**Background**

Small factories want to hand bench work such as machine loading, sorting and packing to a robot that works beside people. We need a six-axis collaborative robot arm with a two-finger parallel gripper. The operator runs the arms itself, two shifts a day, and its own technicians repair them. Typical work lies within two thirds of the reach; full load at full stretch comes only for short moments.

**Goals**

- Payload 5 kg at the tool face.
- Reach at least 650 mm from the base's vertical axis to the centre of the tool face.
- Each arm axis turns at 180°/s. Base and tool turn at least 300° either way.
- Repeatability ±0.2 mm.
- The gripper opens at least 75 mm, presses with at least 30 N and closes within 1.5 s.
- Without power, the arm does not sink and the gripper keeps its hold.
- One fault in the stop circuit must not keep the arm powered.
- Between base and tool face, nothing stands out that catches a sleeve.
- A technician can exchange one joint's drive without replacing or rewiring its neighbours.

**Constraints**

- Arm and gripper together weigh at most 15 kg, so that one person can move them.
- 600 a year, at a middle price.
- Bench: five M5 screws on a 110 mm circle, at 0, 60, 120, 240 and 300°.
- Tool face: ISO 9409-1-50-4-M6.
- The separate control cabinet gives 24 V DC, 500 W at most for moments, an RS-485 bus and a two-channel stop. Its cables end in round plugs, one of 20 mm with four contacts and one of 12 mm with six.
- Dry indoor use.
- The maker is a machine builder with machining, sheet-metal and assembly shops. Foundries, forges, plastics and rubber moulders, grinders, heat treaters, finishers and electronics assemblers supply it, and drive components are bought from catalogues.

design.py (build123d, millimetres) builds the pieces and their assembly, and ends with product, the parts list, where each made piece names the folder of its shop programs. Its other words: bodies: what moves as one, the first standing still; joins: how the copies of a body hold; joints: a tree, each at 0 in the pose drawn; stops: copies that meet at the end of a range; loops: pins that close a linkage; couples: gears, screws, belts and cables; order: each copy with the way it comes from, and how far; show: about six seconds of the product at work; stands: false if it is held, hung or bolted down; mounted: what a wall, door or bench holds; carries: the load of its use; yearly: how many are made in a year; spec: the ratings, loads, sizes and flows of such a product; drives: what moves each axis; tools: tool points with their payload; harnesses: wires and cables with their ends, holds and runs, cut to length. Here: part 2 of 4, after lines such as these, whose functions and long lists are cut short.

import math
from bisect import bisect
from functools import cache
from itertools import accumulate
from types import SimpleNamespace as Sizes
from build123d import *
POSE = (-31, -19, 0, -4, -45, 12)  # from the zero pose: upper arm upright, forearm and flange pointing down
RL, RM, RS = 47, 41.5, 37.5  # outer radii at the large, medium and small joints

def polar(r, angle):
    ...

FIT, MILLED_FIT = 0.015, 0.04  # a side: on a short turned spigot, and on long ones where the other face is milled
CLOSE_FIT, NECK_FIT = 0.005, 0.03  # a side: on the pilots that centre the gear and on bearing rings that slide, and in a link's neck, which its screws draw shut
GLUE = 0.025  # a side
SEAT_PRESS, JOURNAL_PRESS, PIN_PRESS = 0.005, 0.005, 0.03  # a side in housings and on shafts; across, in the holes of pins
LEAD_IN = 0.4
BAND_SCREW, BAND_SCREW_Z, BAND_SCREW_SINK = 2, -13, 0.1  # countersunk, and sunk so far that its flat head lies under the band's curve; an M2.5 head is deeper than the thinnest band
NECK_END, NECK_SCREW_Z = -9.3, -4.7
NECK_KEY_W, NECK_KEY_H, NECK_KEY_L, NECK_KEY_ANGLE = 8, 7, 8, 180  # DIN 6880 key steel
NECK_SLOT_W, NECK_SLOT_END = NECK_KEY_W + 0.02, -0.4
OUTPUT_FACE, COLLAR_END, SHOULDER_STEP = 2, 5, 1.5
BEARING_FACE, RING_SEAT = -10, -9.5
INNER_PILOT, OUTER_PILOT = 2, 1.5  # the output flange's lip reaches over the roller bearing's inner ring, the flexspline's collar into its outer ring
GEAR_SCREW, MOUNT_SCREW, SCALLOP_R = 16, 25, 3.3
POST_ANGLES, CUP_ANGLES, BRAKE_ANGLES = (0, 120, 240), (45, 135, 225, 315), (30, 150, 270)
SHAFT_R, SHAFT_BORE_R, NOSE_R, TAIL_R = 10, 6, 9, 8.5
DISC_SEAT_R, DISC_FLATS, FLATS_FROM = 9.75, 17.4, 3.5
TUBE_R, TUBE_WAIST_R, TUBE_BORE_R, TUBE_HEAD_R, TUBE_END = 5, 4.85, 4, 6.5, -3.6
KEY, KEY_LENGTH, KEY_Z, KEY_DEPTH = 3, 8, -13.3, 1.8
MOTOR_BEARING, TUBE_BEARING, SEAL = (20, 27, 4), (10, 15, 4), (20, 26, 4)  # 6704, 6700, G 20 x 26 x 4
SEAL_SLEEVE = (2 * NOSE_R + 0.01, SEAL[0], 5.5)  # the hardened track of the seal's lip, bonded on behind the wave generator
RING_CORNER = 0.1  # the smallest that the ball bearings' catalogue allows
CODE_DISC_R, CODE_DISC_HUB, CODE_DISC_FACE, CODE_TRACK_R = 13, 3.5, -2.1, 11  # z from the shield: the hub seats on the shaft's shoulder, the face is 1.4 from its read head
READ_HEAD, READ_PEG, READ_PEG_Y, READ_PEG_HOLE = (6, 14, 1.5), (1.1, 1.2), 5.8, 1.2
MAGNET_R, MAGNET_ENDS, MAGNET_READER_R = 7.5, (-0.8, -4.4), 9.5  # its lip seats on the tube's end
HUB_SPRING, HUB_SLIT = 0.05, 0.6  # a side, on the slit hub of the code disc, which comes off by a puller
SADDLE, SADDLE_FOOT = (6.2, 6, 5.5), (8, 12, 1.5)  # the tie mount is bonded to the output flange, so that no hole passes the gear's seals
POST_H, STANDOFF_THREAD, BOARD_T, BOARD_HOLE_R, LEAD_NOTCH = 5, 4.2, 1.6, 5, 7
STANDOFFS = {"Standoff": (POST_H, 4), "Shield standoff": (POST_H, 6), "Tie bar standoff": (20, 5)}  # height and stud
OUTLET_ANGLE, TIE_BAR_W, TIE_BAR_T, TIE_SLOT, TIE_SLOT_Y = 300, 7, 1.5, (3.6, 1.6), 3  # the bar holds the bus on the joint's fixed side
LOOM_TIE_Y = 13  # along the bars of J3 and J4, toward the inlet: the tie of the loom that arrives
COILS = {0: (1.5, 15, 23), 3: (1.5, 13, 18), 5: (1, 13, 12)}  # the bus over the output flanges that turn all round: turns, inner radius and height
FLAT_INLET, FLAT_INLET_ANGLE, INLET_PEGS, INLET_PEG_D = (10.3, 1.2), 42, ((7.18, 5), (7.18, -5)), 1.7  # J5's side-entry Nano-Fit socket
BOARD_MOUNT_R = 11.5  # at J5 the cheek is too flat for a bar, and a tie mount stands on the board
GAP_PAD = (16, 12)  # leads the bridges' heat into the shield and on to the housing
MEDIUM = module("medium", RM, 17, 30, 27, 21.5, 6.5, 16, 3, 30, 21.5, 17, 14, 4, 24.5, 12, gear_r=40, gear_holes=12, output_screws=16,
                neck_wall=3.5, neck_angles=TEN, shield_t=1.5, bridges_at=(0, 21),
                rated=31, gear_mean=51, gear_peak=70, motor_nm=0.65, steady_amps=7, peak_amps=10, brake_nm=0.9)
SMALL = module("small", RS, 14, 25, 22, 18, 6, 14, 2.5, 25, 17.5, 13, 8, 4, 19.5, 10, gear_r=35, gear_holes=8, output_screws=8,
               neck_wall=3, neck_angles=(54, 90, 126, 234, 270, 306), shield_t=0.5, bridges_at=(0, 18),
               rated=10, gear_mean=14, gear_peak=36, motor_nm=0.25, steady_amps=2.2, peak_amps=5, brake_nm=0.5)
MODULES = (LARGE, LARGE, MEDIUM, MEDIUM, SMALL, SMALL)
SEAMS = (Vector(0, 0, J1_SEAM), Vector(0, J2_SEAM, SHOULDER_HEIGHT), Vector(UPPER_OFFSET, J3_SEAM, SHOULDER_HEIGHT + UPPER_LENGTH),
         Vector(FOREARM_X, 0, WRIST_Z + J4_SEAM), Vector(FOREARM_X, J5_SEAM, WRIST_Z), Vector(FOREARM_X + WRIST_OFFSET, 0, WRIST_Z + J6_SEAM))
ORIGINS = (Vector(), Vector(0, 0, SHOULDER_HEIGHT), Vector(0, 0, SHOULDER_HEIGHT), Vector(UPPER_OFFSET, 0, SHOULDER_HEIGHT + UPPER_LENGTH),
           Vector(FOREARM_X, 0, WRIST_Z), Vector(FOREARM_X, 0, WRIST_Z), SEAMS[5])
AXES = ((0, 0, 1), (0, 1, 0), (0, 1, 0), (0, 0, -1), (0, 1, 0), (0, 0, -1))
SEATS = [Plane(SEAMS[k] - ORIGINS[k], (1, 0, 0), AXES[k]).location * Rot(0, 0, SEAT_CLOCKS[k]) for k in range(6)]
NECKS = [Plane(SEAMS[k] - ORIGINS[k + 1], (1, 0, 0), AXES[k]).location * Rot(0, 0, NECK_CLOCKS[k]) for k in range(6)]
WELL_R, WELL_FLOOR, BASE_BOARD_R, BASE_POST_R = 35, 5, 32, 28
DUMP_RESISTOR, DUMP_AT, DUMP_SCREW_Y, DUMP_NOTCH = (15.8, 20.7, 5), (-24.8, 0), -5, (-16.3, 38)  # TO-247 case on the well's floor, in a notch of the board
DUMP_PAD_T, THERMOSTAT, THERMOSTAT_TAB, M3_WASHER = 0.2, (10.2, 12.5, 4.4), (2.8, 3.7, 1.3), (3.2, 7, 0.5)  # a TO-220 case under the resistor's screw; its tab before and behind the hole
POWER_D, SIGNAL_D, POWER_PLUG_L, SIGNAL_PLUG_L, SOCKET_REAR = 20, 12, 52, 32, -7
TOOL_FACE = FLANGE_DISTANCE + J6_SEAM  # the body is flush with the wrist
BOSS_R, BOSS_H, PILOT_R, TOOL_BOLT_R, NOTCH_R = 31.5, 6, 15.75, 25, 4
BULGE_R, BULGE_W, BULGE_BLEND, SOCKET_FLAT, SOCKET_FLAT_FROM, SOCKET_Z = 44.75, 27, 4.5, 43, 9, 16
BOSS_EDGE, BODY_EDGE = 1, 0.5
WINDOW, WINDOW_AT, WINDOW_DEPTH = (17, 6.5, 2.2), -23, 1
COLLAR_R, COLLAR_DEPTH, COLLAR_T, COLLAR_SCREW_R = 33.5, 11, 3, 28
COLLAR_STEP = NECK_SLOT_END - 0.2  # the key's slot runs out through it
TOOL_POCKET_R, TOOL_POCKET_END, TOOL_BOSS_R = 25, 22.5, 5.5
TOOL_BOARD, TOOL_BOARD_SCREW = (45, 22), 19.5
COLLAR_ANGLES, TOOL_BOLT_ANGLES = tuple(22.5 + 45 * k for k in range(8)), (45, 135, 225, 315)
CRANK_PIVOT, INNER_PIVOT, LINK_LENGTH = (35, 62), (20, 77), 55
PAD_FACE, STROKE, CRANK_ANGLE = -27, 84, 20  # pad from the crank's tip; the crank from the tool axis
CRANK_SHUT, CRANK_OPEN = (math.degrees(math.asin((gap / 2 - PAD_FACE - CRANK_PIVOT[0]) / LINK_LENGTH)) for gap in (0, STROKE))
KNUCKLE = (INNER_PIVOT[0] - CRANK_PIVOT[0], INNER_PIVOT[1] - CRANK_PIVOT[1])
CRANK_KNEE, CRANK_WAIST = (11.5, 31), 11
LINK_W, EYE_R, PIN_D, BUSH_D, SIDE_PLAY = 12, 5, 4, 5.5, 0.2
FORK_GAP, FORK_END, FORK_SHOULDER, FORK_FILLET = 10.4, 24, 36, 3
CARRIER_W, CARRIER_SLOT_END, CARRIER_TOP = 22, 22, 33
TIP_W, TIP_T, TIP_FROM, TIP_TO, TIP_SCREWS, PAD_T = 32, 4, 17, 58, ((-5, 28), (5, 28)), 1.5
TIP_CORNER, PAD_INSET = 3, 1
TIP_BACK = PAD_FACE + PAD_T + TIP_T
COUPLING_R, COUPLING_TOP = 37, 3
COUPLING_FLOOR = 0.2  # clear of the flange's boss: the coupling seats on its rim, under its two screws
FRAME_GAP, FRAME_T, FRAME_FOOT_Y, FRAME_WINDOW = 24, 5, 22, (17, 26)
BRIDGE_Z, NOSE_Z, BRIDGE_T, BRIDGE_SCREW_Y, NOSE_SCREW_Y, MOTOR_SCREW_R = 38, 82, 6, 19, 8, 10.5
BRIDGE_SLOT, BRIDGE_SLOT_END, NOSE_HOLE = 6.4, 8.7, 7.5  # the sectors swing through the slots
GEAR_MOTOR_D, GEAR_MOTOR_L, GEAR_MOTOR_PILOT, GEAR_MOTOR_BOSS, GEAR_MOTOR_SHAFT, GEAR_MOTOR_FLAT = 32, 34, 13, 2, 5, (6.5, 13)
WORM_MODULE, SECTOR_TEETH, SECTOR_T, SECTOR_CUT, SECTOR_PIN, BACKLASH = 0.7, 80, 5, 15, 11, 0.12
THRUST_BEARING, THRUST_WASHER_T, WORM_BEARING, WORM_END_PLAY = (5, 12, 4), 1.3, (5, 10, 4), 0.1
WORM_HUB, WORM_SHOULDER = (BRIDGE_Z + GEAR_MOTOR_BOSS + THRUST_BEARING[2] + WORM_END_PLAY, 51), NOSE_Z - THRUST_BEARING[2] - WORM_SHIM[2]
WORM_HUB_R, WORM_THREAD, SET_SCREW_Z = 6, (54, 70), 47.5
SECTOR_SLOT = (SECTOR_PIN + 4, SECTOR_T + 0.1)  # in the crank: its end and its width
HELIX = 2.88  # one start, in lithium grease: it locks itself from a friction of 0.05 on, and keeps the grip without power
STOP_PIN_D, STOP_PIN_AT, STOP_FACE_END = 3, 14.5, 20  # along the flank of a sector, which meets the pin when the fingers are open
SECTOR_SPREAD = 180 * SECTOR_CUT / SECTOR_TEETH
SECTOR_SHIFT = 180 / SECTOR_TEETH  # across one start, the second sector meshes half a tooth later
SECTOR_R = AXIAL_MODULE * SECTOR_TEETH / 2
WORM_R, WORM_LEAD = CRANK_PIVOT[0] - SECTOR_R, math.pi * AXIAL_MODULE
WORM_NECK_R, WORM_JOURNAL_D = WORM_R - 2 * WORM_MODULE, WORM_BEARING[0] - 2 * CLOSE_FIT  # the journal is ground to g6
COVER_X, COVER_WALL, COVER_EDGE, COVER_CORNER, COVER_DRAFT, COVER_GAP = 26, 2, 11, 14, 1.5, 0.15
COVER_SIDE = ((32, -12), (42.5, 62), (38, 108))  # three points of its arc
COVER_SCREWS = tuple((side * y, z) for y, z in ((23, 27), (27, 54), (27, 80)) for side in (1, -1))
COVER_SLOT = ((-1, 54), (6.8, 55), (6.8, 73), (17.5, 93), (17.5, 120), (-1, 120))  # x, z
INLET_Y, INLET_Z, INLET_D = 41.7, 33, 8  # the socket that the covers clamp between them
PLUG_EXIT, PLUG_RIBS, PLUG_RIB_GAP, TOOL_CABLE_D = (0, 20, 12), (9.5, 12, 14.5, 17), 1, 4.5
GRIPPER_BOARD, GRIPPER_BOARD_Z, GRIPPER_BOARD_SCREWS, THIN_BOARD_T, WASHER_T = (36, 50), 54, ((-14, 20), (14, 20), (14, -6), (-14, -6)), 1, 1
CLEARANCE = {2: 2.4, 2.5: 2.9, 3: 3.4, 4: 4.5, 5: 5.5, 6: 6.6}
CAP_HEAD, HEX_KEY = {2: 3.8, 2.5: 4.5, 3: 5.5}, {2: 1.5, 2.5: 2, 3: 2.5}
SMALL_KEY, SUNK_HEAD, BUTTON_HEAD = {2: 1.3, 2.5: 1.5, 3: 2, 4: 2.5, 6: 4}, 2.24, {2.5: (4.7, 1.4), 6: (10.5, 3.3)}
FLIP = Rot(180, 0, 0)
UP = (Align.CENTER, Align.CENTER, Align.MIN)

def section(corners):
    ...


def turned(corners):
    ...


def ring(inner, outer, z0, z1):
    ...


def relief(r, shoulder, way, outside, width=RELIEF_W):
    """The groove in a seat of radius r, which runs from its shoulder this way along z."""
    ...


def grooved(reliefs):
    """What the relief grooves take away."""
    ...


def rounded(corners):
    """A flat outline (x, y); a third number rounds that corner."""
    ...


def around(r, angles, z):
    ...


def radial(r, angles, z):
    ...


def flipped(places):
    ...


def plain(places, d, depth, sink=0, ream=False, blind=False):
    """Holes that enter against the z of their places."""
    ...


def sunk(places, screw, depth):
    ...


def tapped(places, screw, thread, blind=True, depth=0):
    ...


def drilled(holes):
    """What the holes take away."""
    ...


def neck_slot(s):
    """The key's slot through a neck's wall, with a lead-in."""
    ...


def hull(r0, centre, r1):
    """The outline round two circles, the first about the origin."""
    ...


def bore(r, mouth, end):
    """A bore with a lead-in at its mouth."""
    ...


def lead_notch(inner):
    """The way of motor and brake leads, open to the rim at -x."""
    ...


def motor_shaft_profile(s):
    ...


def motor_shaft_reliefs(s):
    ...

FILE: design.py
def make_motor_shaft(s):
    with BuildPart() as shaft:
        revolve(section(motor_shaft_profile(s)), Axis.Z)
        add(grooved(motor_shaft_reliefs(s)), mode=Mode.SUBTRACT)
        with BuildSketch(Plane.YZ.offset(NOSE_R - KEY_DEPTH)):  # DIN 6885 keyway
            with Locations((0, KEY_Z)):
                SlotOverall(KEY_LENGTH, KEY, rotation=90)
        extrude(amount=KEY, mode=Mode.SUBTRACT)
        with Locations([(side * (DISC_FLATS / 2 + 1), 0, s.cup_face - FLATS_FROM - s.brake_t / 2) for side in (1, -1)]):  # flats that drive the brake disc
            Box(2, 2 * SHAFT_R, s.brake_t, mode=Mode.SUBTRACT)
    return shaft.part


def output_flange_profile(s):
    """One bore centres the rigid ring and the roller bearing's inner ring."""
    rim, skirt, lip_r, lip = s.rim_r - NECK_FIT, RING_SEAT + 0.5, s.ring_r + INNER_PILOT, RING_SEAT - INNER_PILOT
    return [(TUBE_HEAD_R, OUTPUT_FACE, 0.3), (rim, OUTPUT_FACE, LEAD_IN), (rim, skirt, 0.3), (lip_r, skirt), (lip_r, lip, 0.3), (s.ring_r, lip, 0.3), (s.ring_r, s.ring_face),
            (TUBE_R + 0.5, s.ring_face, 0.3), (TUBE_R + 0.5, OUTPUT_FACE - 3), (TUBE_HEAD_R, OUTPUT_FACE - 3)]


def output_places(s, z):
    return around(s.ring_pitch_r, [360 * (k + 0.5) / s.output_screws for k in range(s.output_screws)], z)


def output_flange_holes(s):
    """Along the axis, and radial."""
    screws = radial(s.rim_r - NECK_FIT, s.neck_angles, NECK_SCREW_Z)
    return (plain(output_places(s, OUTPUT_FACE), CLEARANCE[3], OUTPUT_FACE - s.ring_face),
            tapped(screws, 3, 5.9) if s is SMALL else tapped(screws, 3, s.rim_r - s.ring_r, blind=False))


def neck_key_at(s):
    """The middle of the keyway's floor in the output flange's rim."""
    return radial(s.key_r, [NECK_KEY_ANGLE], NECK_SCREW_Z)[0]


def scallops(s):
    """Notches in the rim, between the neck's threads, that let the module's mounting screws and their key pass."""
    return [polar(s.mount_r, a) for a in s.gear_angles]


def make_output_flange(s):
    with BuildPart() as flange:
        revolve(section(output_flange_profile(s)), Axis.Z)
        with Locations(scallops(s)):
            Hole(SCALLOP_R)
        with Locations(neck_key_at(s)):
            Box(2 * NECK_KEY_L, NECK_SLOT_W, NECK_KEY_H, align=UP, mode=Mode.SUBTRACT)
        add(drilled(sum(output_flange_holes(s), [])), mode=Mode.SUBTRACT)
    return flange.part


def make_neck_key():
    with BuildPart() as key:
        Box(NECK_KEY_L, NECK_KEY_W, NECK_KEY_H, align=UP)
    return key.part


def seal_sleeve_profile(stock=0):
    inner, outer, length = SEAL_SLEEVE[0] / 2 - stock, SEAL_SLEEVE[1] / 2 + stock, SEAL_SLEEVE[2]
    return [(inner, 0, 0.3 + stock), (outer, 0, 0.2 + stock), (outer, length, LEAD_IN + stock), (inner, length, 0.2 + stock)]


def make_seal_sleeve():
    with BuildPart() as sleeve:
        revolve(section(seal_sleeve_profile()), Axis.Z)
    return sleeve.part


def cable_tube_waist(s):
    r, step = TUBE_R - CLOSE_FIT, 1
    front, rear = s.shaft_front - TUBE_BEARING[2] - step, s.shaft_rear + TUBE_BEARING[2] + step
    return [(r, front), (TUBE_WAIST_R, front - step), (TUBE_WAIST_R, rear + step), (r, rear)]


def cable_tube_profile(s):
    """Two journals that slide into their bearings, and a waist between them."""
    end, r = s.shield_rear + TUBE_END, TUBE_R - CLOSE_FIT
    return [(TUBE_BORE_R, OUTPUT_FACE, 1), (TUBE_HEAD_R - GLUE, OUTPUT_FACE, 0.3), (TUBE_HEAD_R - GLUE, OUTPUT_FACE - 3, 0.3), (r, OUTPUT_FACE - 3),
            *cable_tube_waist(s), (r, end, 0.3), (TUBE_BORE_R, end, 0.2)]


def make_cable_tube(s):
    with BuildPart() as tube:
        revolve(section(cable_tube_profile(s)), Axis.Z)
    return tube.part


def rear_disc(s, bore_r, hole_d):
    with BuildSketch() as disc:
        Circle(s.barrel_r)
        Circle(bore_r, mode=Mode.SUBTRACT)
        add(lead_notch(s.brake_r - 3.5), mode=Mode.SUBTRACT)
        with Locations(around(s.post_r, POST_ANGLES, 0)):
            Circle(hole_d / 2, mode=Mode.SUBTRACT)
    return disc.sketch


def shield_outline(s):
    return rear_disc(s, SHAFT_R + 1, CLEARANCE[2.5])


def make_shield(s):
    with BuildPart() as shield:
        extrude(shield_outline(s), s.shield_t)
    return shield.part


def make_drive_board(s):
    with BuildPart() as board:
        extrude(rear_disc(s, BOARD_HOLE_R, 2.7), BOARD_T)
        with Locations((-CODE_TRACK_R, READ_PEG_Y), (-CODE_TRACK_R, -READ_PEG_Y)):
            Hole(READ_PEG_HOLE / 2)
    return board.part


def make_flat_drive_board():
    with BuildPart() as board:
        add(make_drive_board(SMALL))
        with Locations([Pos(*FLAT_INLET) * Rot(0, 0, FLAT_INLET_ANGLE) * Pos(*peg) for peg in INLET_PEGS]):
            Hole(INLET_PEG_D / 2)
    return board.part


def tie_bar_outline(s):
    half = polar(s.post_r, 60)[1]
    with BuildSketch() as outline:
        SlotCenterToCenter(2 * half, TIE_BAR_W, rotation=90)
        with Locations((0, half), (0, -half)):
            Circle(CLEARANCE[2.5] / 2, mode=Mode.SUBTRACT)
        with Locations([(0, y + side * TIE_SLOT_Y) for y in ((0, LOOM_TIE_Y) if s is MEDIUM else (0,)) for side in (1, -1)]):
            SlotOverall(*TIE_SLOT, mode=Mode.SUBTRACT)
    return outline.sketch


def make_tie_bar(s):
    with BuildPart() as bar:
        extrude(tie_bar_outline(s), TIE_BAR_T)
    return bar.part


# ================================================================ joint modules: bought pieces
def gear_places(s, z):
    return around(s.mount_r, s.gear_angles, z)


def seal_sizes(s):
    """Bore and cord of the O-rings on both faces of the rigid ring, and of the flexspline's brim; their grooves squeeze them by a fifth."""
    return (2 * s.flex_r + 1.6, 0.8), (2 * s.ring_r + 4, 1)


def seal_groove(bore_d, cord, face, way):
    return ring(bore_d / 2 - 0.15 * cord, bore_d / 2 + 1.15 * cord, face, face + way * 0.8 * cord)


def make_flexspline(s):
    inner, front, web = s.flex_r - 0.4, s.ring_face - 0.5, s.brim_face - 0.4
    collar_r, collar = s.race_r - CLOSE_FIT, s.brim_face + OUTER_PILOT
    with BuildPart() as hat:
        revolve(section([(inner, front), (s.flex_r, front), (s.flex_r, web), (s.ring_r - 1, web), (s.ring_r - 1, collar), (collar_r, collar, 0.3), (collar_r, s.brim_face),
                         (s.gear_r, s.brim_face), (s.gear_r, s.housing_face), (s.ring_r - 1, s.housing_face, 0.3), (s.ring_r - 1, web - 0.5), (inner, web - 0.5)]), Axis.Z)
        add([seal_groove(*seal_sizes(s)[1], s.housing_face, 1), *drilled(plain(gear_places(s, s.brim_face), CLEARANCE[3], s.brim))], mode=Mode.SUBTRACT)
    return hat.part


def make_rigid_ring(s):
    with BuildPart() as gear:
        revolve(section([(s.flex_r + 0.1, RING_SEAT), (s.ring_r - CLOSE_FIT, RING_SEAT), (s.ring_r - CLOSE_FIT, s.ring_face, LEAD_IN), (s.flex_r + 0.1, s.ring_face)]), Axis.Z)
        add([seal_groove(*seal_sizes(s)[0], face, way) for face, way in ((s.ring_face, -1), (RING_SEAT, 1))], mode=Mode.SUBTRACT)
        add(drilled(plain(output_places(s, s.ring_face), CLEARANCE[3], s.ring_w)), mode=Mode.SUBTRACT)
    return gear.part


def make_wave_generator(s):
    """The keyed cam with its thin ball bearing; its oval of a hundredth is drawn round"""
    r, front = s.flex_r - 0.45, s.shaft_front
    with BuildPart() as cam:
        revolve(section([(NOSE_R, front), (r - 4, front), (r - 4, front - 1), (r - 1, front - 1), (r - 1, front), (r, front), (r, RING_SEAT), (r - 1, RING_SEAT), (r - 1, RING_SEAT + 1),
                         (r - 4, RING_SEAT + 1), (r - 4, RING_SEAT), (12.5, RING_SEAT), (12.5, s.cam_rear), (NOSE_R, s.cam_rear, 0.3)]), Axis.Z)
        with Locations((NOSE_R, 0, s.cam_rear)):
            Box(2.8, KEY, -s.cam_rear, align=UP, mode=Mode.SUBTRACT)
    return cam.part


def band_threads(s):
    return tapped(radial(s.gear_r, (0, 180), BAND_SCREW_Z), BAND_SCREW, 4.5)


def output_threads(s):
    return tapped(output_places(s, RING_SEAT), 3, 5.5)


def make_roller_outer_ring(s):
    race, middle, recess_r, floor = s.race_r, (BEARING_FACE + s.brim_face) / 2 - 1, s.ring_r + INNER_PILOT + 0.5, BEARING_FACE - INNER_PILOT
    with BuildPart() as outer:
        revolve(section([(race, floor), (recess_r, floor), (recess_r, BEARING_FACE), (s.gear_r, BEARING_FACE), (s.gear_r, s.brim_face), (race, s.brim_face, 0.2),
                         (race, middle - 1.5), (race + 1.5, middle), (race, middle + 1.5)]), Axis.Z)
        with Locations(gear_places(s, BEARING_FACE)):
            CounterBoreHole(CLEARANCE[3] / 2, 3.2, BEARING_FACE - s.screw_seat)
        add([seal_groove(*seal_sizes(s)[1], s.brim_face, 1), *drilled(band_threads(s))], mode=Mode.SUBTRACT)
    return outer.part


def make_roller_inner_ring(s):
    race, middle, rear = s.race_r - 0.02, (BEARING_FACE + s.brim_face) / 2 - 1, s.brim_face + OUTER_PILOT + 0.5
    pilot, floor = s.ring_r - CLOSE_FIT, BEARING_FACE - INNER_PILOT
    with BuildPart() as inner:
        revolve(section([(s.flex_r + 0.5, RING_SEAT), (pilot, RING_SEAT, 0.2), (pilot, floor), (race, floor), (race, middle + 1.5), (race + 1.5, middle), (race, middle - 1.5),
                         (race, rear), (s.flex_r + 0.5, rear)]), Axis.Z)
        add(drilled(output_threads(s)), mode=Mode.SUBTRACT)
    return inner.part


def make_stator(s):
    """The stack with its potted end windings."""
    with BuildPart() as stator:
        add(ring(s.gap_r, s.stator_r, s.stack_rear, s.stack_front))
        front, rear = s.stack_front + s.winding, s.stack_rear - s.winding
        revolve(section([(s.gap_r + 1.3, front, 0.6), (s.stator_r - 1.8, front, 0.6), (s.stator_r - 1.8, rear, 0.3), (s.gap_r + 1.3, rear, 0.6)]), Axis.Z)
    return stator.part


def make_rotor(s):
    with BuildPart() as rotor:
        revolve(section([(s.rotor_r, s.stack_front + 1, 0.3), (s.gap_r - 0.6, s.stack_front + 1), (s.gap_r - 0.6, s.stack_rear - 1), (s.rotor_r, s.stack_rear - 1)]), Axis.Z)
    return rotor.part


def make_brake(s):
    """Counter plate, armature and coil body round the disc's room; z runs rearward."""
    with BuildPart() as brake:
        revolve(section([(10.5, 0), (s.brake_r, 0, 0.3), (s.brake_r, s.brake_t), (10.5, s.brake_t), (10.5, 3.6), (s.brake_r - 4, 3.6), (s.brake_r - 4, 1.4), (10.5, 1.4)]), Axis.Z)
        with Locations(around(s.brake_screw_r, [-a for a in BRAKE_ANGLES], s.brake_t)):
            CounterBoreHole(CLEARANCE[2] / 2, 2.5, s.brake_t - 7)
    return brake.part


def make_brake_disc(s):
    with BuildPart() as disc:
        with BuildSketch(Plane.XY.offset(1.5)):
            Circle(s.brake_r - 4.3)
            with BuildSketch(mode=Mode.SUBTRACT):
                Circle(DISC_SEAT_R + 0.04)
                Rectangle(DISC_FLATS + 0.08, 30, mode=Mode.INTERSECT)
        extrude(amount=2)
    return disc.part


def make_motor_encoder_ring():
    """A reflective code disc on a springy push-on hub: it has no field, and heeds none."""
    grip, pilot = TAIL_R - HUB_SPRING, TAIL_R + JOURNAL_PRESS + CLOSE_FIT
    with BuildPart() as disc:
        revolve(section([(grip, CODE_DISC_HUB, 0.2), (10, CODE_DISC_HUB), (10, -0.8), (CODE_DISC_R, -0.8), (CODE_DISC_R, CODE_DISC_FACE), (pilot, CODE_DISC_FACE), (pilot, 1), (grip, 1.2)]), Axis.Z)
        with PolarLocations(TAIL_R, 6):
            Box(4, HUB_SLIT, CODE_DISC_HUB, align=UP, mode=Mode.SUBTRACT)
    return disc.part


def make_read_head():
    """The code disc's optical reader, sold with its leads. Two pegs locate it on the drive board, to which it is bonded."""
    with BuildPart() as head:
        Box(*READ_HEAD, align=UP)
        with Locations([(0, side * READ_PEG_Y, -READ_PEG[1]) for side in (1, -1)]):
            Cylinder(READ_PEG[0] / 2, READ_PEG[1], align=UP)
    return head.part


def make_output_encoder_ring():
    """The only magnet behind the shield. It slides on free of stress and is bonded with a tough epoxy; its flared lip keeps the wires off the tube's edge."""
    (front, rear), bore_r = MAGNET_ENDS, TUBE_R + 2 * GLUE
    with BuildPart() as magnet:
        revolve(section([(bore_r, front, 0.2), (MAGNET_R, front), (MAGNET_R, rear), (TUBE_BORE_R, rear, 0.6), (TUBE_BORE_R, TUBE_END), (bore_r, TUBE_END)]), Axis.Z)
    return magnet.part


def make_sleeve(inner_d, outer_d, length, edge=0):
    """Bushes, spacers, washers and seals."""
    edge = (edge,) if edge else ()
    with BuildPart() as sleeve:
        revolve(section([(inner_d / 2, 0, *edge), (outer_d / 2, 0, *edge), (outer_d / 2, length, *edge), (inner_d / 2, length, *edge)]), Axis.Z)
    return sleeve.part


def race(seat_d, pitch_d, width):
    r, middle, groove = pitch_d / 2, width / 2, 0.6
    with BuildPart() as part:
        revolve(section([(seat_d / 2, 0, RING_CORNER), (r, 0, 0.25), (r, middle - groove), (r + groove, middle), (r, middle + groove), (r, width, 0.25), (seat_d / 2, width, RING_CORNER)]), Axis.Z)
    return part.part


def make_inner_race(bore_d, outer_d, width):
    return race(bore_d, (bore_d + outer_d) / 2 - 0.02, width)


def make_outer_race(bore_d, outer_d, width):
    return race(outer_d, (bore_d + outer_d) / 2 + 0.02, width)


def make_thrust_shaft_washer():
    bore_d, outer_d, height = THRUST_BEARING
    track, cage = (bore_d + outer_d) / 4, THRUST_WASHER_T + 0.02
    with BuildPart() as washer:
        revolve(section([(bore_d / 2, cage), (track - 0.4, cage), (track, cage - 0.4), (track + 0.4, cage), (outer_d / 2 - 0.1, cage), (outer_d / 2 - 0.1, height, 0.2), (bore_d / 2, height, 0.2)]), Axis.Z)
    return washer.part


def make_thrust_housing_washer():
    bore_d, outer_d, _ = THRUST_BEARING
    track, top = (bore_d + outer_d) / 4, THRUST_WASHER_T
    with BuildPart() as washer:
        revolve(section([(bore_d / 2 + 0.1, 0, 0.2), (outer_d / 2, 0, 0.2), (outer_d / 2, top), (track + 0.4, top), (track, top - 0.4), (track - 0.4, top), (bore_d / 2 + 0.1, top)]), Axis.Z)
    return washer.part


def make_o_ring(bore_d, cord):
    with BuildPart() as seal:
        Torus((bore_d + cord) / 2, cord / 2)
    return seal.part


def make_key():
    with BuildPart() as key:
        with BuildSketch():
            SlotOverall(KEY_LENGTH, KEY)
        extrude(amount=KEY)
    return key.part


def make_standoff(height, stud):
    with BuildPart() as post:
        with BuildSketch():
            RegularPolygon(2.25, 6, major_radius=False)
        extrude(amount=height)
        add(ring(0, 1.25, -stud, 0))
        add(ring(0, 1.25, height - STANDOFF_THREAD, height), mode=Mode.SUBTRACT)
    return post.part


def make_gap_pad():
    with BuildPart() as pad:
        Box(*GAP_PAD, POST_H, align=UP)
    return pad.part


def make_tie_mount():
    with BuildPart() as mount:
        Box(*SADDLE_FOOT, align=UP)
        Box(*SADDLE, align=UP)
        with Locations((0, 0, SADDLE_FOOT[2])):
            Box(4, SADDLE[1], 2.6, align=UP, mode=Mode.SUBTRACT)
        fillet(mount.edges().filter_by(Axis.Y).group_by(Axis.Z)[-1], 1)
    return mount.part


def screw(d, length, head, top, key, deep):
    with BuildPart() as part:
        revolve(section([(0, -length), (d / 2, -length, 0.1 * d), *head, (0, top)]), Axis.Z)
        with BuildSketch(Plane.XY.offset(top)):
            RegularPolygon(key / 2, 6, major_radius=False)
        extrude(amount=-deep, mode=Mode.SUBTRACT)
    return part.part


def make_cap_screw(d, length):
    return screw(d, length, [(d / 2, 0), (CAP_HEAD[d] / 2, 0), (CAP_HEAD[d] / 2, d, 0.1 * d)], d, HEX_KEY[d], 0.55 * d)


def make_sunk_screw(d, length):
    return screw(d, length, [(d / 2, (1 - SUNK_HEAD) * d / 2), (SUNK_HEAD * d / 2, 0)], 0, SMALL_KEY[d], 0.44 * d)


def make_button_screw(d, length):
    across, top = BUTTON_HEAD[d]
    return screw(d, length, [(d / 2, 0), (across / 2, 0), (across / 2, 0.15 * top), (0.4 * across, 0.65 * top), (0.24 * across, top)], top, SMALL_KEY[d], 0.65 * top)


def make_set_screw():
    return screw(3, 4, [(1.5, 0)], 0, 1.5, 1.5)


def make_pin(d, length):
    with BuildPart() as pin:
        revolve(section([(0, 0), (d / 2, 0, 0.3), (d / 2, length, 0.3), (0, length)]), Axis.Z)
    return pin.part


# ================================================================ tool flange
def tool_collar_profile():
    s, floor = SMALL, COLLAR_DEPTH - COLLAR_T
    return [(s.rim_r, NECK_END, LEAD_IN), (s.neck_r, NECK_END, 0.3), (s.neck_r, COLLAR_STEP), (COLLAR_R - MILLED_FIT, COLLAR_STEP), (COLLAR_R - MILLED_FIT, COLLAR_DEPTH, LEAD_IN),
            (TOOL_POCKET_R, COLLAR_DEPTH, 0.3), (TOOL_POCKET_R, floor, 0.3), (s.rim_r - 0.9, floor), (s.rim_r - 0.9, OUTPUT_FACE), (s.rim_r, OUTPUT_FACE)]


def tool_collar_holes():
    """Along the axis, and radial."""
    return (plain(around(COLLAR_SCREW_R, COLLAR_ANGLES, COLLAR_DEPTH), CLEARANCE[2.5], COLLAR_T),
            sunk(radial(SMALL.neck_r, SMALL.neck_angles, NECK_SCREW_Z), 3, SMALL.neck_wall))


def make_tool_collar():
    with BuildPart() as collar:
        revolve(section(tool_collar_profile()), Axis.Z)
        add([neck_slot(SMALL), *drilled(sum(tool_collar_holes(), []))], mode=Mode.SUBTRACT)
    return collar.part


def tool_outline():
    """The body, flush with the wrist, and the connector's bulge toward +y."""
    with BuildSketch() as outline:
        Circle(BULGE_R)
        Rectangle(BULGE_W, 2 * BULGE_R, align=(Align.CENTER, Align.MIN), mode=Mode.INTERSECT)
        fillet(outline.vertices().group_by(Axis.Y)[-1], BULGE_BLEND)
        Circle(RS)
        fillet([v for v in outline.vertices() if v.Y > 0 and abs(abs(v.X) - BULGE_W / 2) < 0.01 and abs(math.hypot(v.X, v.Y) - RS) < 0.01], BULGE_BLEND)
    return outline.sketch


def tool_front():
    """The body's outline on the tool's side, where the socket's flat trims the bulge."""
    with BuildSketch() as outline:
        add(tool_outline())
        with Locations((0, SOCKET_FLAT)):
            Rectangle(2 * BULGE_W, BULGE_R, align=(Align.CENTER, Align.MIN), mode=Mode.SUBTRACT)
    return outline.sketch


def tool_pocket():
    """The board's room, between the bosses of the four tool threads."""
    with BuildSketch() as pocket:
        Circle(TOOL_POCKET_R)
        with Locations(around(TOOL_BOLT_R, TOOL_BOLT_ANGLES, 0)):
            Circle(TOOL_BOSS_R, mode=Mode.SUBTRACT)
        fillet([v for v in pocket.vertices() if abs(v.Y) > 1], 4.5)
    return pocket.sketch


def tool_flange_holes():
    """From the tool's side, from the wrist's side, and radial."""
    return (tapped(around(TOOL_BOLT_R, TOOL_BOLT_ANGLES, TOOL_FACE) + around(BOSS_R, (0, 180), TOOL_FACE - BOSS_H), 6, 10)
            + plain(around(TOOL_BOLT_R, [90], TOOL_FACE), 6, 6, ream=True, blind=True),
            tapped(flipped(around(COLLAR_SCREW_R, COLLAR_ANGLES, COLLAR_DEPTH)), 2.5, 6) + tapped(flipped(around(TOOL_BOARD_SCREW, (0, 180), TOOL_POCKET_END)), 2, 4.6),
            tapped(radial(SOCKET_FLAT, [90], SOCKET_Z), 8, 8, depth=SOCKET_FLAT - TOOL_POCKET_R + 0.5))


def make_tool_flange():
    body = TOOL_FACE - BOSS_H
    with BuildPart() as flange:
        extrude(tool_outline(), body)
        with Locations((0, SOCKET_FLAT + 2, SOCKET_FLAT_FROM)):
            Box(2 * BULGE_W, 4, 20, align=UP, mode=Mode.SUBTRACT)
        ends = flange.edges().group_by(Axis.Z)
        chamfer(ends[0] + ends[-1], BODY_EDGE)
        revolve(section([(PILOT_R, body), (BOSS_R, body), (BOSS_R, TOOL_FACE, BOSS_EDGE), (PILOT_R, TOOL_FACE, BOSS_EDGE)]), Axis.Z)
        with Locations(around(BOSS_R, (0, 180), TOOL_FACE)):
            CounterSinkHole(NOTCH_R, NOTCH_R + BOSS_EDGE, BOSS_H, 90)
        add(bore(COLLAR_R, 0, COLLAR_DEPTH), mode=Mode.SUBTRACT)
        extrude(tool_pocket(), TOOL_POCKET_END, mode=Mode.SUBTRACT)
        with BuildSketch(Plane((0, WINDOW_AT, TOOL_FACE))):
            RectangleRounded(*WINDOW)
        extrude(amount=-WINDOW_DEPTH, mode=Mode.SUBTRACT)
        for hole in drilled(sum(tool_flange_holes(), [])):
            add(hole, mode=Mode.SUBTRACT)
    return flange.part


def make_tool_board():
    with BuildPart() as board:
        with BuildSketch():
            RectangleRounded(*TOOL_BOARD, 6)
            with PolarLocations(TOOL_BOARD_SCREW, 2):
                Circle(1.1, mode=Mode.SUBTRACT)
        extrude(amount=THIN_BOARD_T)
    return board.part


def make_tool_socket():
    with BuildPart() as socket:
        revolve(section([(0, SOCKET_REAR), (4, SOCKET_REAR, 0.4), (4, 0), (5.5, 0), (5.5, 2, 0.4), (3, 2), (3, -4), (0, -4)]), Axis.Z)
    return socket.part


def make_tool_plug():
    """The angled plug at each end of the tool cable."""
    _, reach, height = PLUG_EXIT
    with BuildPart() as plug:
        revolve(section([(0, -3.8), (3, -3.8, 0.3), (3, 2), (5.8, 2, 0.4), (5.8, height + 7), (0, height + 7)]), Axis.Z)
        fillet(plug.edges().sort_by(Axis.Z)[-1], 2)
        outlet = Pos(0, 0, height) * Rot(-90, 0, 0)
        add(outlet * turned([(0, 0), (4.8, 0), (4.2, reach - 2), (4.8, reach - 2), (4.8, reach, 0.5), (0, reach)]))
        add([outlet * ring(3.5, 5, z, z + PLUG_RIB_GAP) for z in PLUG_RIBS], mode=Mode.SUBTRACT)
    return plug.part

# ================================================================ gripper
# Flat pieces are drawn with x across the gripper, y along the tool axis and z through its thickness.
def coupling_profile():
    return [(0, COUPLING_FLOOR), (BOSS_R + MILLED_FIT, COUPLING_FLOOR), (BOSS_R + MILLED_FIT, -BOSS_H, LEAD_IN), (COUPLING_R, -BOSS_H, LEAD_IN), (COUPLING_R, COUPLING_TOP, LEAD_IN), (0, COUPLING_TOP)]


def frame_feet():
    return [Pos(a * (FRAME_GAP + FRAME_T) / 2, b * FRAME_FOOT_Y, COUPLING_FLOOR) * FLIP for a in (1, -1) for b in (1, -1)]


def coupling_holes():
    """From the gripper's side, and from the flange's."""
    floor = COUPLING_TOP - COUPLING_FLOOR
    return (plain(around(BOSS_R, (0, 180), COUPLING_TOP), CLEARANCE[6], COUPLING_TOP + BOSS_H),
            sunk(frame_feet(), 3, floor) + plain(flipped(around(TOOL_BOLT_R, [90], COUPLING_FLOOR)), 6 - PIN_PRESS, floor, ream=True))


def make_coupling():
    with BuildPart() as coupling:
        revolve(section(coupling_profile()), Axis.Z)
        add(drilled(sum(coupling_holes(), [])), mode=Mode.SUBTRACT)
    return coupling.part


def frame_outline():
    y, z = CRANK_PIVOT
    half = [(FRAME_WINDOW[0], FRAME_WINDOW[1], 3.5), (FRAME_WINDOW[0], COUPLING_TOP), (28, COUPLING_TOP), (30, z - 14, 5), (y + 4, z - 4, 4), (y + 4, z + 4, 4), (31, z + 13, 5), (31, NOSE_Z + 8, 4)]
    half = [(11.5, BRIDGE_Z + 3.5, 3.5), (11.5, FRAME_WINDOW[1], 1), *half]
    return rounded(half + [(-x, *rest) for x, *rest in half[::-1]])


def bridge_screws():
    return [(side * y, z + BRIDGE_T / 2) for y, z in ((BRIDGE_SCREW_Y, BRIDGE_Z), (NOSE_SCREW_Y, NOSE_Z)) for side in (1, -1)]


def stop_pin_at():
    """Beside the sector's flank, with the fingers open."""
    return Vector(*CRANK_PIVOT) + Vector(-STOP_PIN_AT, STOP_PIN_D / 2).rotate(Axis.Z, CRANK_ANGLE - CRANK_OPEN - SECTOR_SPREAD - SECTOR_SHIFT)


def frame_holes():
    """Through the plate, and into its feet."""
    def on_face(points):
        return [Pos(x, y, FRAME_T) for x, y in points]
    pivots = [(side * y, z) for y, z in (CRANK_PIVOT, INNER_PIVOT) for side in (1, -1)]
    threads = [*COVER_SCREWS, *((x, y + GRIPPER_BOARD_Z) for x, y in GRIPPER_BOARD_SCREWS)]
    stops = [(side * stop_pin_at().X, stop_pin_at().Y) for side in (1, -1)]
    return (plain(on_face(pivots), PIN_D - PIN_PRESS, FRAME_T, ream=True) + plain(on_face(stops), STOP_PIN_D - PIN_PRESS, FRAME_T, ream=True)
            + sunk(on_face(bridge_screws()), 3, FRAME_T) + tapped(on_face(threads), 2, FRAME_T, blind=False),
            tapped([Pos(side * FRAME_FOOT_Y, COUPLING_TOP, FRAME_T / 2) * Rot(90, 0, 0) for side in (1, -1)], 3, 6))


def make_frame_plate():
    with BuildPart() as plate:
        extrude(frame_outline(), FRAME_T, dir=(0, 0, 1))
        add(drilled(sum(frame_holes(), [])), mode=Mode.SUBTRACT)
    return plate.part


def bridge_outline(y):
    with BuildSketch() as outline:
        Rectangle(FRAME_GAP, 2 * y + 7)
    return outline.sketch


def bridge_threads(y):
    return tapped([Rot(0, 0, a) * Pos(FRAME_GAP / 2, side * y, BRIDGE_T / 2) * Rot(0, 90, 0) for a in (0, 180) for side in (1, -1)], 3, 6)


def motor_screws(z):
    return around(MOTOR_SCREW_R, (45, 135, 225, 315), z)


def bridge_slots():
    return [Rot(0, 0, turn) * Pos(0, BRIDGE_SLOT_END + BRIDGE_SLOT / 2) * hull(BRIDGE_SLOT / 2, (0, 20), BRIDGE_SLOT / 2) for turn in (0, 180)]


def make_motor_bridge():
    with BuildPart() as bridge:
        extrude(bridge_outline(BRIDGE_SCREW_Y), BRIDGE_T)
        Hole(GEAR_MOTOR_PILOT / 2)
        for slot in bridge_slots():
            extrude(slot, BRIDGE_T, both=True, mode=Mode.SUBTRACT)
        add(drilled(bridge_threads(BRIDGE_SCREW_Y) + sunk(motor_screws(BRIDGE_T), 3, BRIDGE_T)), mode=Mode.SUBTRACT)
    return bridge.part


def make_nose_bridge():
    with BuildPart() as bridge:
        extrude(bridge_outline(NOSE_SCREW_Y), BRIDGE_T)
        Hole(NOSE_HOLE / 2)
        add([bore(WORM_BEARING[1] / 2 - SEAT_PRESS, BRIDGE_T, BRIDGE_T - WORM_BEARING[2]), *drilled(bridge_threads(NOSE_SCREW_Y))], mode=Mode.SUBTRACT)
    return bridge.part


def make_gear_motor():
    pilot, shaft = GEAR_MOTOR_PILOT / 2 - FIT, GEAR_MOTOR_SHAFT / 2 + 0.02
    with BuildPart() as motor:
        revolve(section([(0, -GEAR_MOTOR_L), (GEAR_MOTOR_D / 2, -GEAR_MOTOR_L, 1), (GEAR_MOTOR_D / 2, 0, 0.5), (pilot, 0), (pilot, GEAR_MOTOR_BOSS, 0.3),
                         (shaft, GEAR_MOTOR_BOSS), (shaft, -8), (0, -8)]), Axis.Z)
        add(drilled(tapped(motor_screws(0), 3, 5)), mode=Mode.SUBTRACT)
    return motor.part


def make_gear_motor_shaft():
    r, (flat, end) = GEAR_MOTOR_SHAFT / 2 - 0.01, GEAR_MOTOR_FLAT
    with BuildPart() as shaft:
        revolve(section([(0, -7.95), (r, -7.95), (r, end, 0.3), (0, end)]), Axis.Z)
        with Locations((GEAR_MOTOR_SHAFT / 2, 0, flat)):
            Box(1, GEAR_MOTOR_SHAFT, 10, align=UP, mode=Mode.SUBTRACT)
    return shaft.part


def worm_profile(stock=0):
    tip, neck, journal = WORM_R + WORM_MODULE, WORM_NECK_R, WORM_JOURNAL_D / 2 + stock
    end = NOSE_Z + BRIDGE_T
    return [(0, WORM_HUB[0]), (WORM_HUB_R, WORM_HUB[0], 0.3), (WORM_HUB_R, WORM_HUB[1]), (neck, WORM_HUB[1]), (neck, WORM_THREAD[0]), (tip, WORM_THREAD[0]), (tip, WORM_THREAD[1]),
            (neck, WORM_THREAD[1]), (neck, WORM_SHOULDER, 0.3), (journal, WORM_SHOULDER), (journal, end, 0.3), (0, end)]


def worm_reliefs():
    return [relief(WORM_JOURNAL_D / 2, WORM_SHOULDER, 1, True, 0.5)]


def worm_holes():
    """The motor shaft's bore, and the set screw's thread."""
    return plain([Pos(0, 0, WORM_HUB[0]) * FLIP], GEAR_MOTOR_SHAFT, 9, ream=True, blind=True), tapped(radial(WORM_HUB_R, [0], SET_SCREW_Z), 3, 4, blind=False)


def make_worm():
    """One start, right-handed; the groove faces the first sector at the cranks' height."""
    slope, half = math.tan(math.radians(20)), math.pi * WORM_MODULE / 4
    root, out = -1.25 * WORM_MODULE, 1.3 * WORM_MODULE
    groove = section([(WORM_R + h, side * (half + h * slope)) for h, side in ((root, -1), (out, -1), (out, 1), (root, 1))])
    turn = Solid.sweep(groove, Wire([Edge.make_helix(WORM_LEAD, WORM_LEAD, WORM_R)]), is_frenet=True)
    turns = math.ceil((WORM_THREAD[1] - CRANK_PIVOT[1]) / WORM_LEAD + 0.5)
    with BuildPart() as worm:
        add(ring(0, WORM_R + WORM_MODULE, *WORM_THREAD))
        for k in range(-turns, turns):
            add(Pos(0, 0, CRANK_PIVOT[1] + k * WORM_LEAD) * Rot(0, 0, 90) * turn, mode=Mode.SUBTRACT)
        profile = worm_profile()
        revolve(section(profile[:5] + [(0, WORM_THREAD[0])]), Axis.Z)
        revolve(section([(0, WORM_THREAD[1])] + profile[7:]), Axis.Z)
        for cut in grooved(worm_reliefs()) + drilled(sum(worm_holes(), [])):
            add(cut, mode=Mode.SUBTRACT)
    return worm.part


def sector_tail(shift):
    return polar(SECTOR_PIN, 90 - CRANK_ANGLE + shift)


def sector_outline(shift):
    """A fan toward the worm at -x, and a tail that is pinned in the crank."""
    tip, spread, flank = SECTOR_R + WORM_MODULE, SECTOR_SPREAD, 180 - SECTOR_SPREAD - SECTOR_SHIFT + shift
    with BuildSketch() as outline:
        with BuildLine():
            ThreePointArc(polar(tip, 180 - spread), (-tip, 0), polar(tip, 180 + spread))
            Polyline(polar(tip, 180 + spread), (0, -3), (0, 0), polar(STOP_FACE_END, flank), polar(tip, 180 - spread))
        make_face()
        add(hull(EYE_R, sector_tail(shift), 3.5))
        fillet([v for v in outline.vertices() if -EYE_R < v.X < -1 and 2 < abs(v.Y) < 6], 2.5)
    return outline.sketch


def sector_holes(shift):
    return plain([Pos(0, 0, SECTOR_T / 2)], BUSH_D, SECTOR_T, ream=True) + plain([Pos(*sector_tail(shift), SECTOR_T / 2)], 3, SECTOR_T, ream=True)


def tooth_gap(z):
    """One involute gap about the x axis, at height z of the helix."""
    pressure = math.atan(math.tan(math.radians(20)) / math.cos(math.radians(HELIX)))
    base, twist = SECTOR_R * math.cos(pressure), math.degrees(z * math.tan(math.radians(HELIX)) / SECTOR_R)
    flanks = []
    for side in (1, -1):
        points = []
        for r in (SECTOR_R - 1.25 * WORM_MODULE, SECTOR_R, SECTOR_R + 1.2 * WORM_MODULE):
            roll = math.acos(base / r)
            half = (math.pi * WORM_MODULE / 2 + BACKLASH) / (2 * SECTOR_R) + math.tan(roll) - roll - math.tan(pressure) + pressure
            points.append((*polar(r, twist + side * math.degrees(half)), z))
        flanks.append(points[::side])
    a, b = flanks
    return Wire([Edge.make_three_point_arc(*a), Edge.make_line(a[2], b[0]), Edge.make_three_point_arc(*b), Edge.make_line(b[2], a[0])])


def make_sector(shift):
    gap = Solid.make_loft([tooth_gap(z) for z in (-SECTOR_T, 0, SECTOR_T)])
    with BuildPart() as sector:
        extrude(sector_outline(shift), SECTOR_T / 2, both=True)
        add([Rot(0, 0, 180 + (k - SECTOR_CUT / 2) * 360 / SECTOR_TEETH) * gap for k in range(SECTOR_CUT + 1)], mode=Mode.SUBTRACT)
        add(drilled(sector_holes(shift)), mode=Mode.SUBTRACT)
    return sector.part


def link_outline():
    return hull(EYE_R, (0, LINK_LENGTH), EYE_R)


def link_holes(width):
    return plain([Pos(0, y, width / 2) for y in (0, LINK_LENGTH)], BUSH_D, width, ream=True)


def crank_holes():
    return link_holes(LINK_W) + plain([Pos(0, SECTOR_PIN, LINK_W / 2)], 3 - PIN_PRESS, LINK_W, ream=True)


def crank_outline():
    """Two eyes, and a knee between them that bows outward."""
    outer, inner = Vector(*CRANK_KNEE), Vector(CRANK_KNEE[0] - CRANK_WAIST, CRANK_KNEE[1])

    def touch(eye, corner, side):
        reach = corner - eye
        return eye + Vector(*polar(EYE_R, math.degrees(math.atan2(reach.Y, reach.X) + side * math.acos(EYE_R / reach.length))))
    root, tip = Vector(), Vector(0, LINK_LENGTH)
    with BuildSketch() as outline:
        with BuildLine():
            ThreePointArc(touch(root, inner, 1), (0, -EYE_R), touch(root, outer, -1))
            FilletPolyline(touch(root, outer, -1), outer, touch(tip, outer, 1), radius=3)
            ThreePointArc(touch(tip, outer, 1), (0, LINK_LENGTH + EYE_R), touch(tip, inner, -1))
            FilletPolyline(touch(tip, inner, -1), inner, touch(root, inner, 1), radius=8)
        make_face()
    return outline.sketch


def make_crank():
    with BuildPart() as crank:
        extrude(crank_outline(), LINK_W / 2, both=True)
        Box(4 * EYE_R, 2 * SECTOR_SLOT[0], SECTOR_SLOT[1], mode=Mode.SUBTRACT)
        add(drilled(crank_holes()), mode=Mode.SUBTRACT)
    return crank.part


def make_inner_link():
    """A fork that straddles the sector, with a tongue in the finger carrier."""
    width = FRAME_GAP - 2 * SIDE_PLAY
    with BuildPart() as link:
        extrude(link_outline(), width / 2, both=True)
        for cut in inner_link_cuts():
            extrude(Plane.YZ * cut, 2 * EYE_R, both=True, mode=Mode.SUBTRACT)
        add(drilled(link_holes(width)), mode=Mode.SUBTRACT)
    return link.part


def inner_link_cuts():
    gap, far, side = FORK_GAP / 2, LINK_LENGTH + 2 * EYE_R, LINK_W / 2
    return [rounded([(-2 * EYE_R, -gap), (FORK_END, -gap, FORK_FILLET), (FORK_END, gap, FORK_FILLET), (-2 * EYE_R, gap)]),
            *(rounded([(FORK_SHOULDER, way * side, FORK_FILLET), (far, way * side), (far, way * 16), (FORK_SHOULDER, way * 16)]) for way in (1, -1))]


def carrier_outline():
    with BuildSketch() as outline:
        with BuildLine():
            edge, back = polar(EYE_R, 225), polar(EYE_R, 30)
            ThreePointArc(edge, (0, -EYE_R), back)
            FilletPolyline(back, (TIP_BACK + 7, CARRIER_SLOT_END + 2), (TIP_BACK + 7, CARRIER_TOP), radius=4.5)
            Polyline((TIP_BACK + 7, CARRIER_TOP), (TIP_BACK, CARRIER_TOP), (TIP_BACK, KNUCKLE[1] - 2), edge)
        make_face()
    return outline.sketch


def tip_screws(x):
    return [Pos(x, y, z) * Rot(0, 90, 0) for z, y in TIP_SCREWS]


def carrier_holes():
    """The two pivots, and the fingertip's screws."""
    return plain([Pos(x, y, CARRIER_W / 2) for x, y in ((0, 0), KNUCKLE)], PIN_D - PIN_PRESS, CARRIER_W, ream=True), sunk(tip_screws(TIP_BACK + 7), 3, 7)


def make_finger_carrier():
    with BuildPart() as carrier:
        extrude(carrier_outline(), CARRIER_W / 2, both=True)
        Box(60, 2 * CARRIER_SLOT_END, LINK_W + 2 * SIDE_PLAY, mode=Mode.SUBTRACT)
        add(drilled(sum(carrier_holes(), [])), mode=Mode.SUBTRACT)
    return carrier.part


def fingertip_holes():
    return tapped([Pos(x, y - (TIP_FROM + TIP_TO) / 2, TIP_T) for x, y in TIP_SCREWS], 3, TIP_T, blind=False)


def tip_outline(inset=0):
    with BuildSketch() as outline:
        RectangleRounded(TIP_W - 2 * inset, TIP_TO - TIP_FROM - 2 * inset, TIP_CORNER)
    return outline.sketch


def make_fingertip():
    with BuildPart() as tip:
        extrude(tip_outline(), TIP_T)
        add(drilled(fingertip_holes()), mode=Mode.SUBTRACT)
    return tip.part


def make_pad():
    with BuildPart() as pad:
        extrude(tip_outline(PAD_INSET), PAD_T)
    return pad.part


@cache
def cover_body(depth=0):
    """Half of the gripper's skin, from the middle plane up; with a depth, the room inside it."""
    start, widest, end = COVER_SIDE
    side = [(start[0] - depth, start[1] - depth), (widest[0] - depth, widest[1]), (end[0] - depth, end[1] - depth)]
    with BuildPart() as body:
        with BuildSketch() as outline:
            with BuildLine():
                for way in (1, -1):
                    ThreePointArc(*((way * x, y) for x, y in side))
                for x, y in side[::2]:
                    Line((x, y), (-x, y))
            make_face()
            fillet(outline.vertices().group_by(Axis.Y)[-1], COVER_CORNER - depth)
        extrude(amount=COVER_X - depth)
        draft(body.faces().filter_by(Axis.Z, reverse=True), Plane.XY, COVER_DRAFT)
        fillet(body.faces().sort_by(Axis.Z)[-1].edges().sort_by(Axis.Y)[1:], COVER_EDGE - depth)
    return body.part


def cone(r, z0, z1, degrees):
    return turned([(0, z0), (r, z0), (r + (z1 - z0) * math.tan(math.radians(degrees)), z1), (0, z1)])


def cover_bosses():
    return [Pos(*p) * cone(3.4, FRAME_GAP / 2 + FRAME_T, COVER_X - 1, 1) for p in COVER_SCREWS]


def cover_holes():
    seat = FRAME_GAP / 2 + FRAME_T
    return [Pos(*p) * (cone(2.1, seat + 1.5, COVER_X + 1, 1) + cone(CLEARANCE[2] / 2, seat, seat + 2, 1)) for p in COVER_SCREWS]


def cover_openings():
    """The fingers' slot, the socket's notch and the open end at the coupling."""
    slot = Face(Wire.make_polygon([(-60, z, x) for x, z in COVER_SLOT]))
    slot = slot.fillet_2d(4, [v for v in slot.vertices() if v.Z > 0 and v.Y < COVER_SIDE[2][1]])
    end = Face(Wire.make_polygon([(-60, COUPLING_TOP + 0.1, -1), (-60, COUPLING_TOP + 0.6, 28), (-60, -20, 28), (-60, -20, -1)]))
    notch = Face(Wire.make_polygon([(30, INLET_Z + z, x) for z, x in (polar(INLET_D / math.sqrt(3), 60 * k) for k in range(6))]))
    return [Solid.extrude(opening, (120, 0, 0)) for opening in (slot, notch, end)]


def make_front_cover():
    with BuildPart() as cover:
        add(cover_body())
        add(cover_body(COVER_WALL), mode=Mode.SUBTRACT)
        add(cover_bosses())
        add(cover_holes() + cover_openings(), mode=Mode.SUBTRACT)
        split(bisect_by=Plane.XY.offset(COVER_GAP))
    return cover.part


def make_back_cover():
    return mirror(make_front_cover(), Plane.YZ)


def make_gripper_socket():
    """Its hexagon neck keeps it from turning between the covers."""
    with BuildPart() as socket:
        revolve(section([(0, SOCKET_REAR), (5.5, SOCKET_REAR, 0.4), (5.5, 2, 0.4), (3, 2), (3, -4), (0, -4)]), Axis.Z)
        with BuildSketch():
            Circle(INLET_D)
            RegularPolygon(INLET_D / 2 - FIT, 6, major_radius=False, mode=Mode.SUBTRACT)
        extrude(amount=-3.4, mode=Mode.SUBTRACT)
    return socket.part


def make_gripper_board():
    with BuildPart() as board:
        with BuildSketch():
            RectangleRounded(*GRIPPER_BOARD, 2)
            with Locations(*GRIPPER_BOARD_SCREWS):
                Circle(1.1, mode=Mode.SUBTRACT)
        extrude(amount=THIN_BOARD_T)
    return board.part


# ================================================================ layout
BODIES = ("base", "shoulder", "upper arm", "elbow", "forearm", "wrist", "tool")
LINK_PIECES = ("Base column", "Shoulder", "Upper arm", "Elbow link", "Forearm", "Wrist")
DRIVE_BOARDS = ("Drive board large", "Drive board large", "Drive board medium", "Drive board medium", "Drive board flat", "Drive board small")
BOARD_COPIES = [f"{name}-{DRIVE_BOARDS[:k + 1].count(name)}" for k, name in enumerate(DRIVE_BOARDS)]
POSED = [Location()]
for seam, axis, angle in zip(SEAMS, AXES, POSE):
    POSED.append(POSED[-1] * Pos(seam) * Location((0, 0, 0), axis, angle) * Pos(-seam))
LINKS = [posed * Pos(origin) for posed, origin in zip(POSED, ORIGINS)]
FIXED = [LINKS[k] * SEATS[k] for k in range(6)]
OUTPUT = [LINKS[k + 1] * NECKS[k] for k in range(6)]
BOARDS = [FIXED[k] * Pos(0, 0, MODULES[k].board_face) * FLIP for k in range(6)]
BASE_BOARD, DUMP = Pos(0, 0, WELL_FLOOR + POST_H), Pos(*DUMP_AT, WELL_FLOOR + DUMP_PAD_T)
THERMOSTAT_AT = DUMP * Pos(0, DUMP_SCREW_Y, DUMP_RESISTOR[2])
TOOL = OUTPUT[5]
TOOL_BOARD_AT = TOOL * Pos(0, 0, TOOL_POCKET_END - WASHER_T) * FLIP
SOCKET_AT = TOOL * radial(SOCKET_FLAT, [90], SOCKET_Z)[0]
GRIPPER = TOOL * Pos(0, 0, TOOL_FACE)
SIDES = [GRIPPER * Rot(0, 0, turn) * Plane.YZ.location for turn in (0, 180)]
GRIPPER_BOARD_AT = SIDES[0] * Pos(0, GRIPPER_BOARD_Z, FRAME_GAP / 2 + FRAME_T + WASHER_T)
INLET_AT = GRIPPER * radial(INLET_Y, [90], INLET_Z)[0]
X, Y, Z, DOWN = (1, 0, 0), (0, 1, 0), (0, 0, 1), (0, 0, -1)
BAND_DETOURS = {(2, 0): [(28, 0, 0), (14, -14, 0), (0, -100, 0)], (4, 1): [(42, 0, 0), (0, 0, -110)], (5, 1): [(22, 0, 0), (18, 14, 0), (20, 60, 0)]}  # round a neighbouring link
places, bodies, joins, anchors = {}, {"base": []}, [], {}


def point(frame, *at):
    return [round(v, 4) for v in (frame * Pos(*at)).position]


def way(frame, direction):
    return [round(v, 7) for v in (frame * Pos(*direction)).position - frame.position]


def put(piece, body, *at):
    """Adds copies of a piece to a body, and gives their names."""
    first = len(places.setdefault(piece, []))
    places[piece] += at
    names = [f"{piece}-{first + k + 1}" for k in range(len(at))]
    bodies.setdefault(body, []).extend(names)
    return names


def step(names, frame, direction, travel):
    return {"put": names, "from": way(frame, direction), "travel": travel}


def led(names, frame, moves):
    return {"put": names, "path": [way(frame, move) for move in moves]}


def one_by_one(piece, body, at, travel=15):
    return [step(put(piece, body, place), place, Z, travel) for place in at]


def join(a, b, how):
    joins.append([a[0], b[0], how])


def bearing(kind, place, inner_body, outer_body, shaft=None, housing=None):
    """Its rings are pressed on the shaft and into the housing that are named."""
    rings = put(f"{kind} bearing inner ring", inner_body, place), put(f"{kind} bearing outer ring", outer_body, place)
    for race, seat in zip(rings, (shaft, housing)):
        if seat:
            join(race, seat, "press")
    return sum(rings, [])


def thrust_bearing(place):
    return put("Thrust bearing housing washer", "tool", place) + put("Thrust bearing shaft washer", "worm", place)


def tie_bar_at(k):
    return BOARDS[k] * Rot(0, 0, OUTLET_ANGLE) * Pos(MODULES[k].post_r / 2, 0, BOARD_T + STANDOFFS["Tie bar standoff"][0])


def output_mount_at(k):
    """Its bus runs outward, or round the axis where a coil ends in it."""
    return OUTPUT[k] * Pos(MODULES[k].saddle_r, 0, OUTPUT_FACE) * Rot(0, 0, 90 * (k in COILS))


def lay_drive(k):
    """On the bench the board gets its read head."""
    at = BOARDS[k]
    board, head = put(DRIVE_BOARDS[k], BODIES[k], at), put("Read head", BODIES[k], at * Pos(-CODE_TRACK_R, 0) * FLIP)
    join(head, board, "glue")
    return {"group": f"J{k + 1} drive", "steps": [{"put": board}, step(head, at, DOWN, 10)]}


def lay_board(k):
    """The drive of joint k, with what holds the bus on its side: a bar on two of its posts, or in the flat forearm a mount on the board."""
    s, held, at = MODULES[k], BODIES[k], BOARDS[k]
    posts = [at * p for p in around(s.post_r, POST_ANGLES, BOARD_T)]
    steps = [step([f"@J{k + 1} drive"], at, Z, 15)]
    if k == 4:
        anchors["fixed", k] = put("Tie mount", held, at * around(BOARD_MOUNT_R, [OUTLET_ANGLE], BOARD_T)[0])
        join(anchors["fixed", k], [BOARD_COPIES[k]], "glue")
    else:
        steps.append(step(put("Tie bar standoff", held, *posts[::2]), at, Z, 15))
        anchors["fixed", k] = put(f"Tie bar {s.name}", held, tie_bar_at(k))
        posts[::2] = [p * Pos(0, 0, STANDOFFS["Tie bar standoff"][0] + TIE_BAR_T) for p in posts[::2]]
    anchors["screw", k] = put("Button screw", held, *posts)
    return [*steps, step(anchors["fixed", k], at, Z, 15), step(anchors["screw", k], at, Z, 20)]
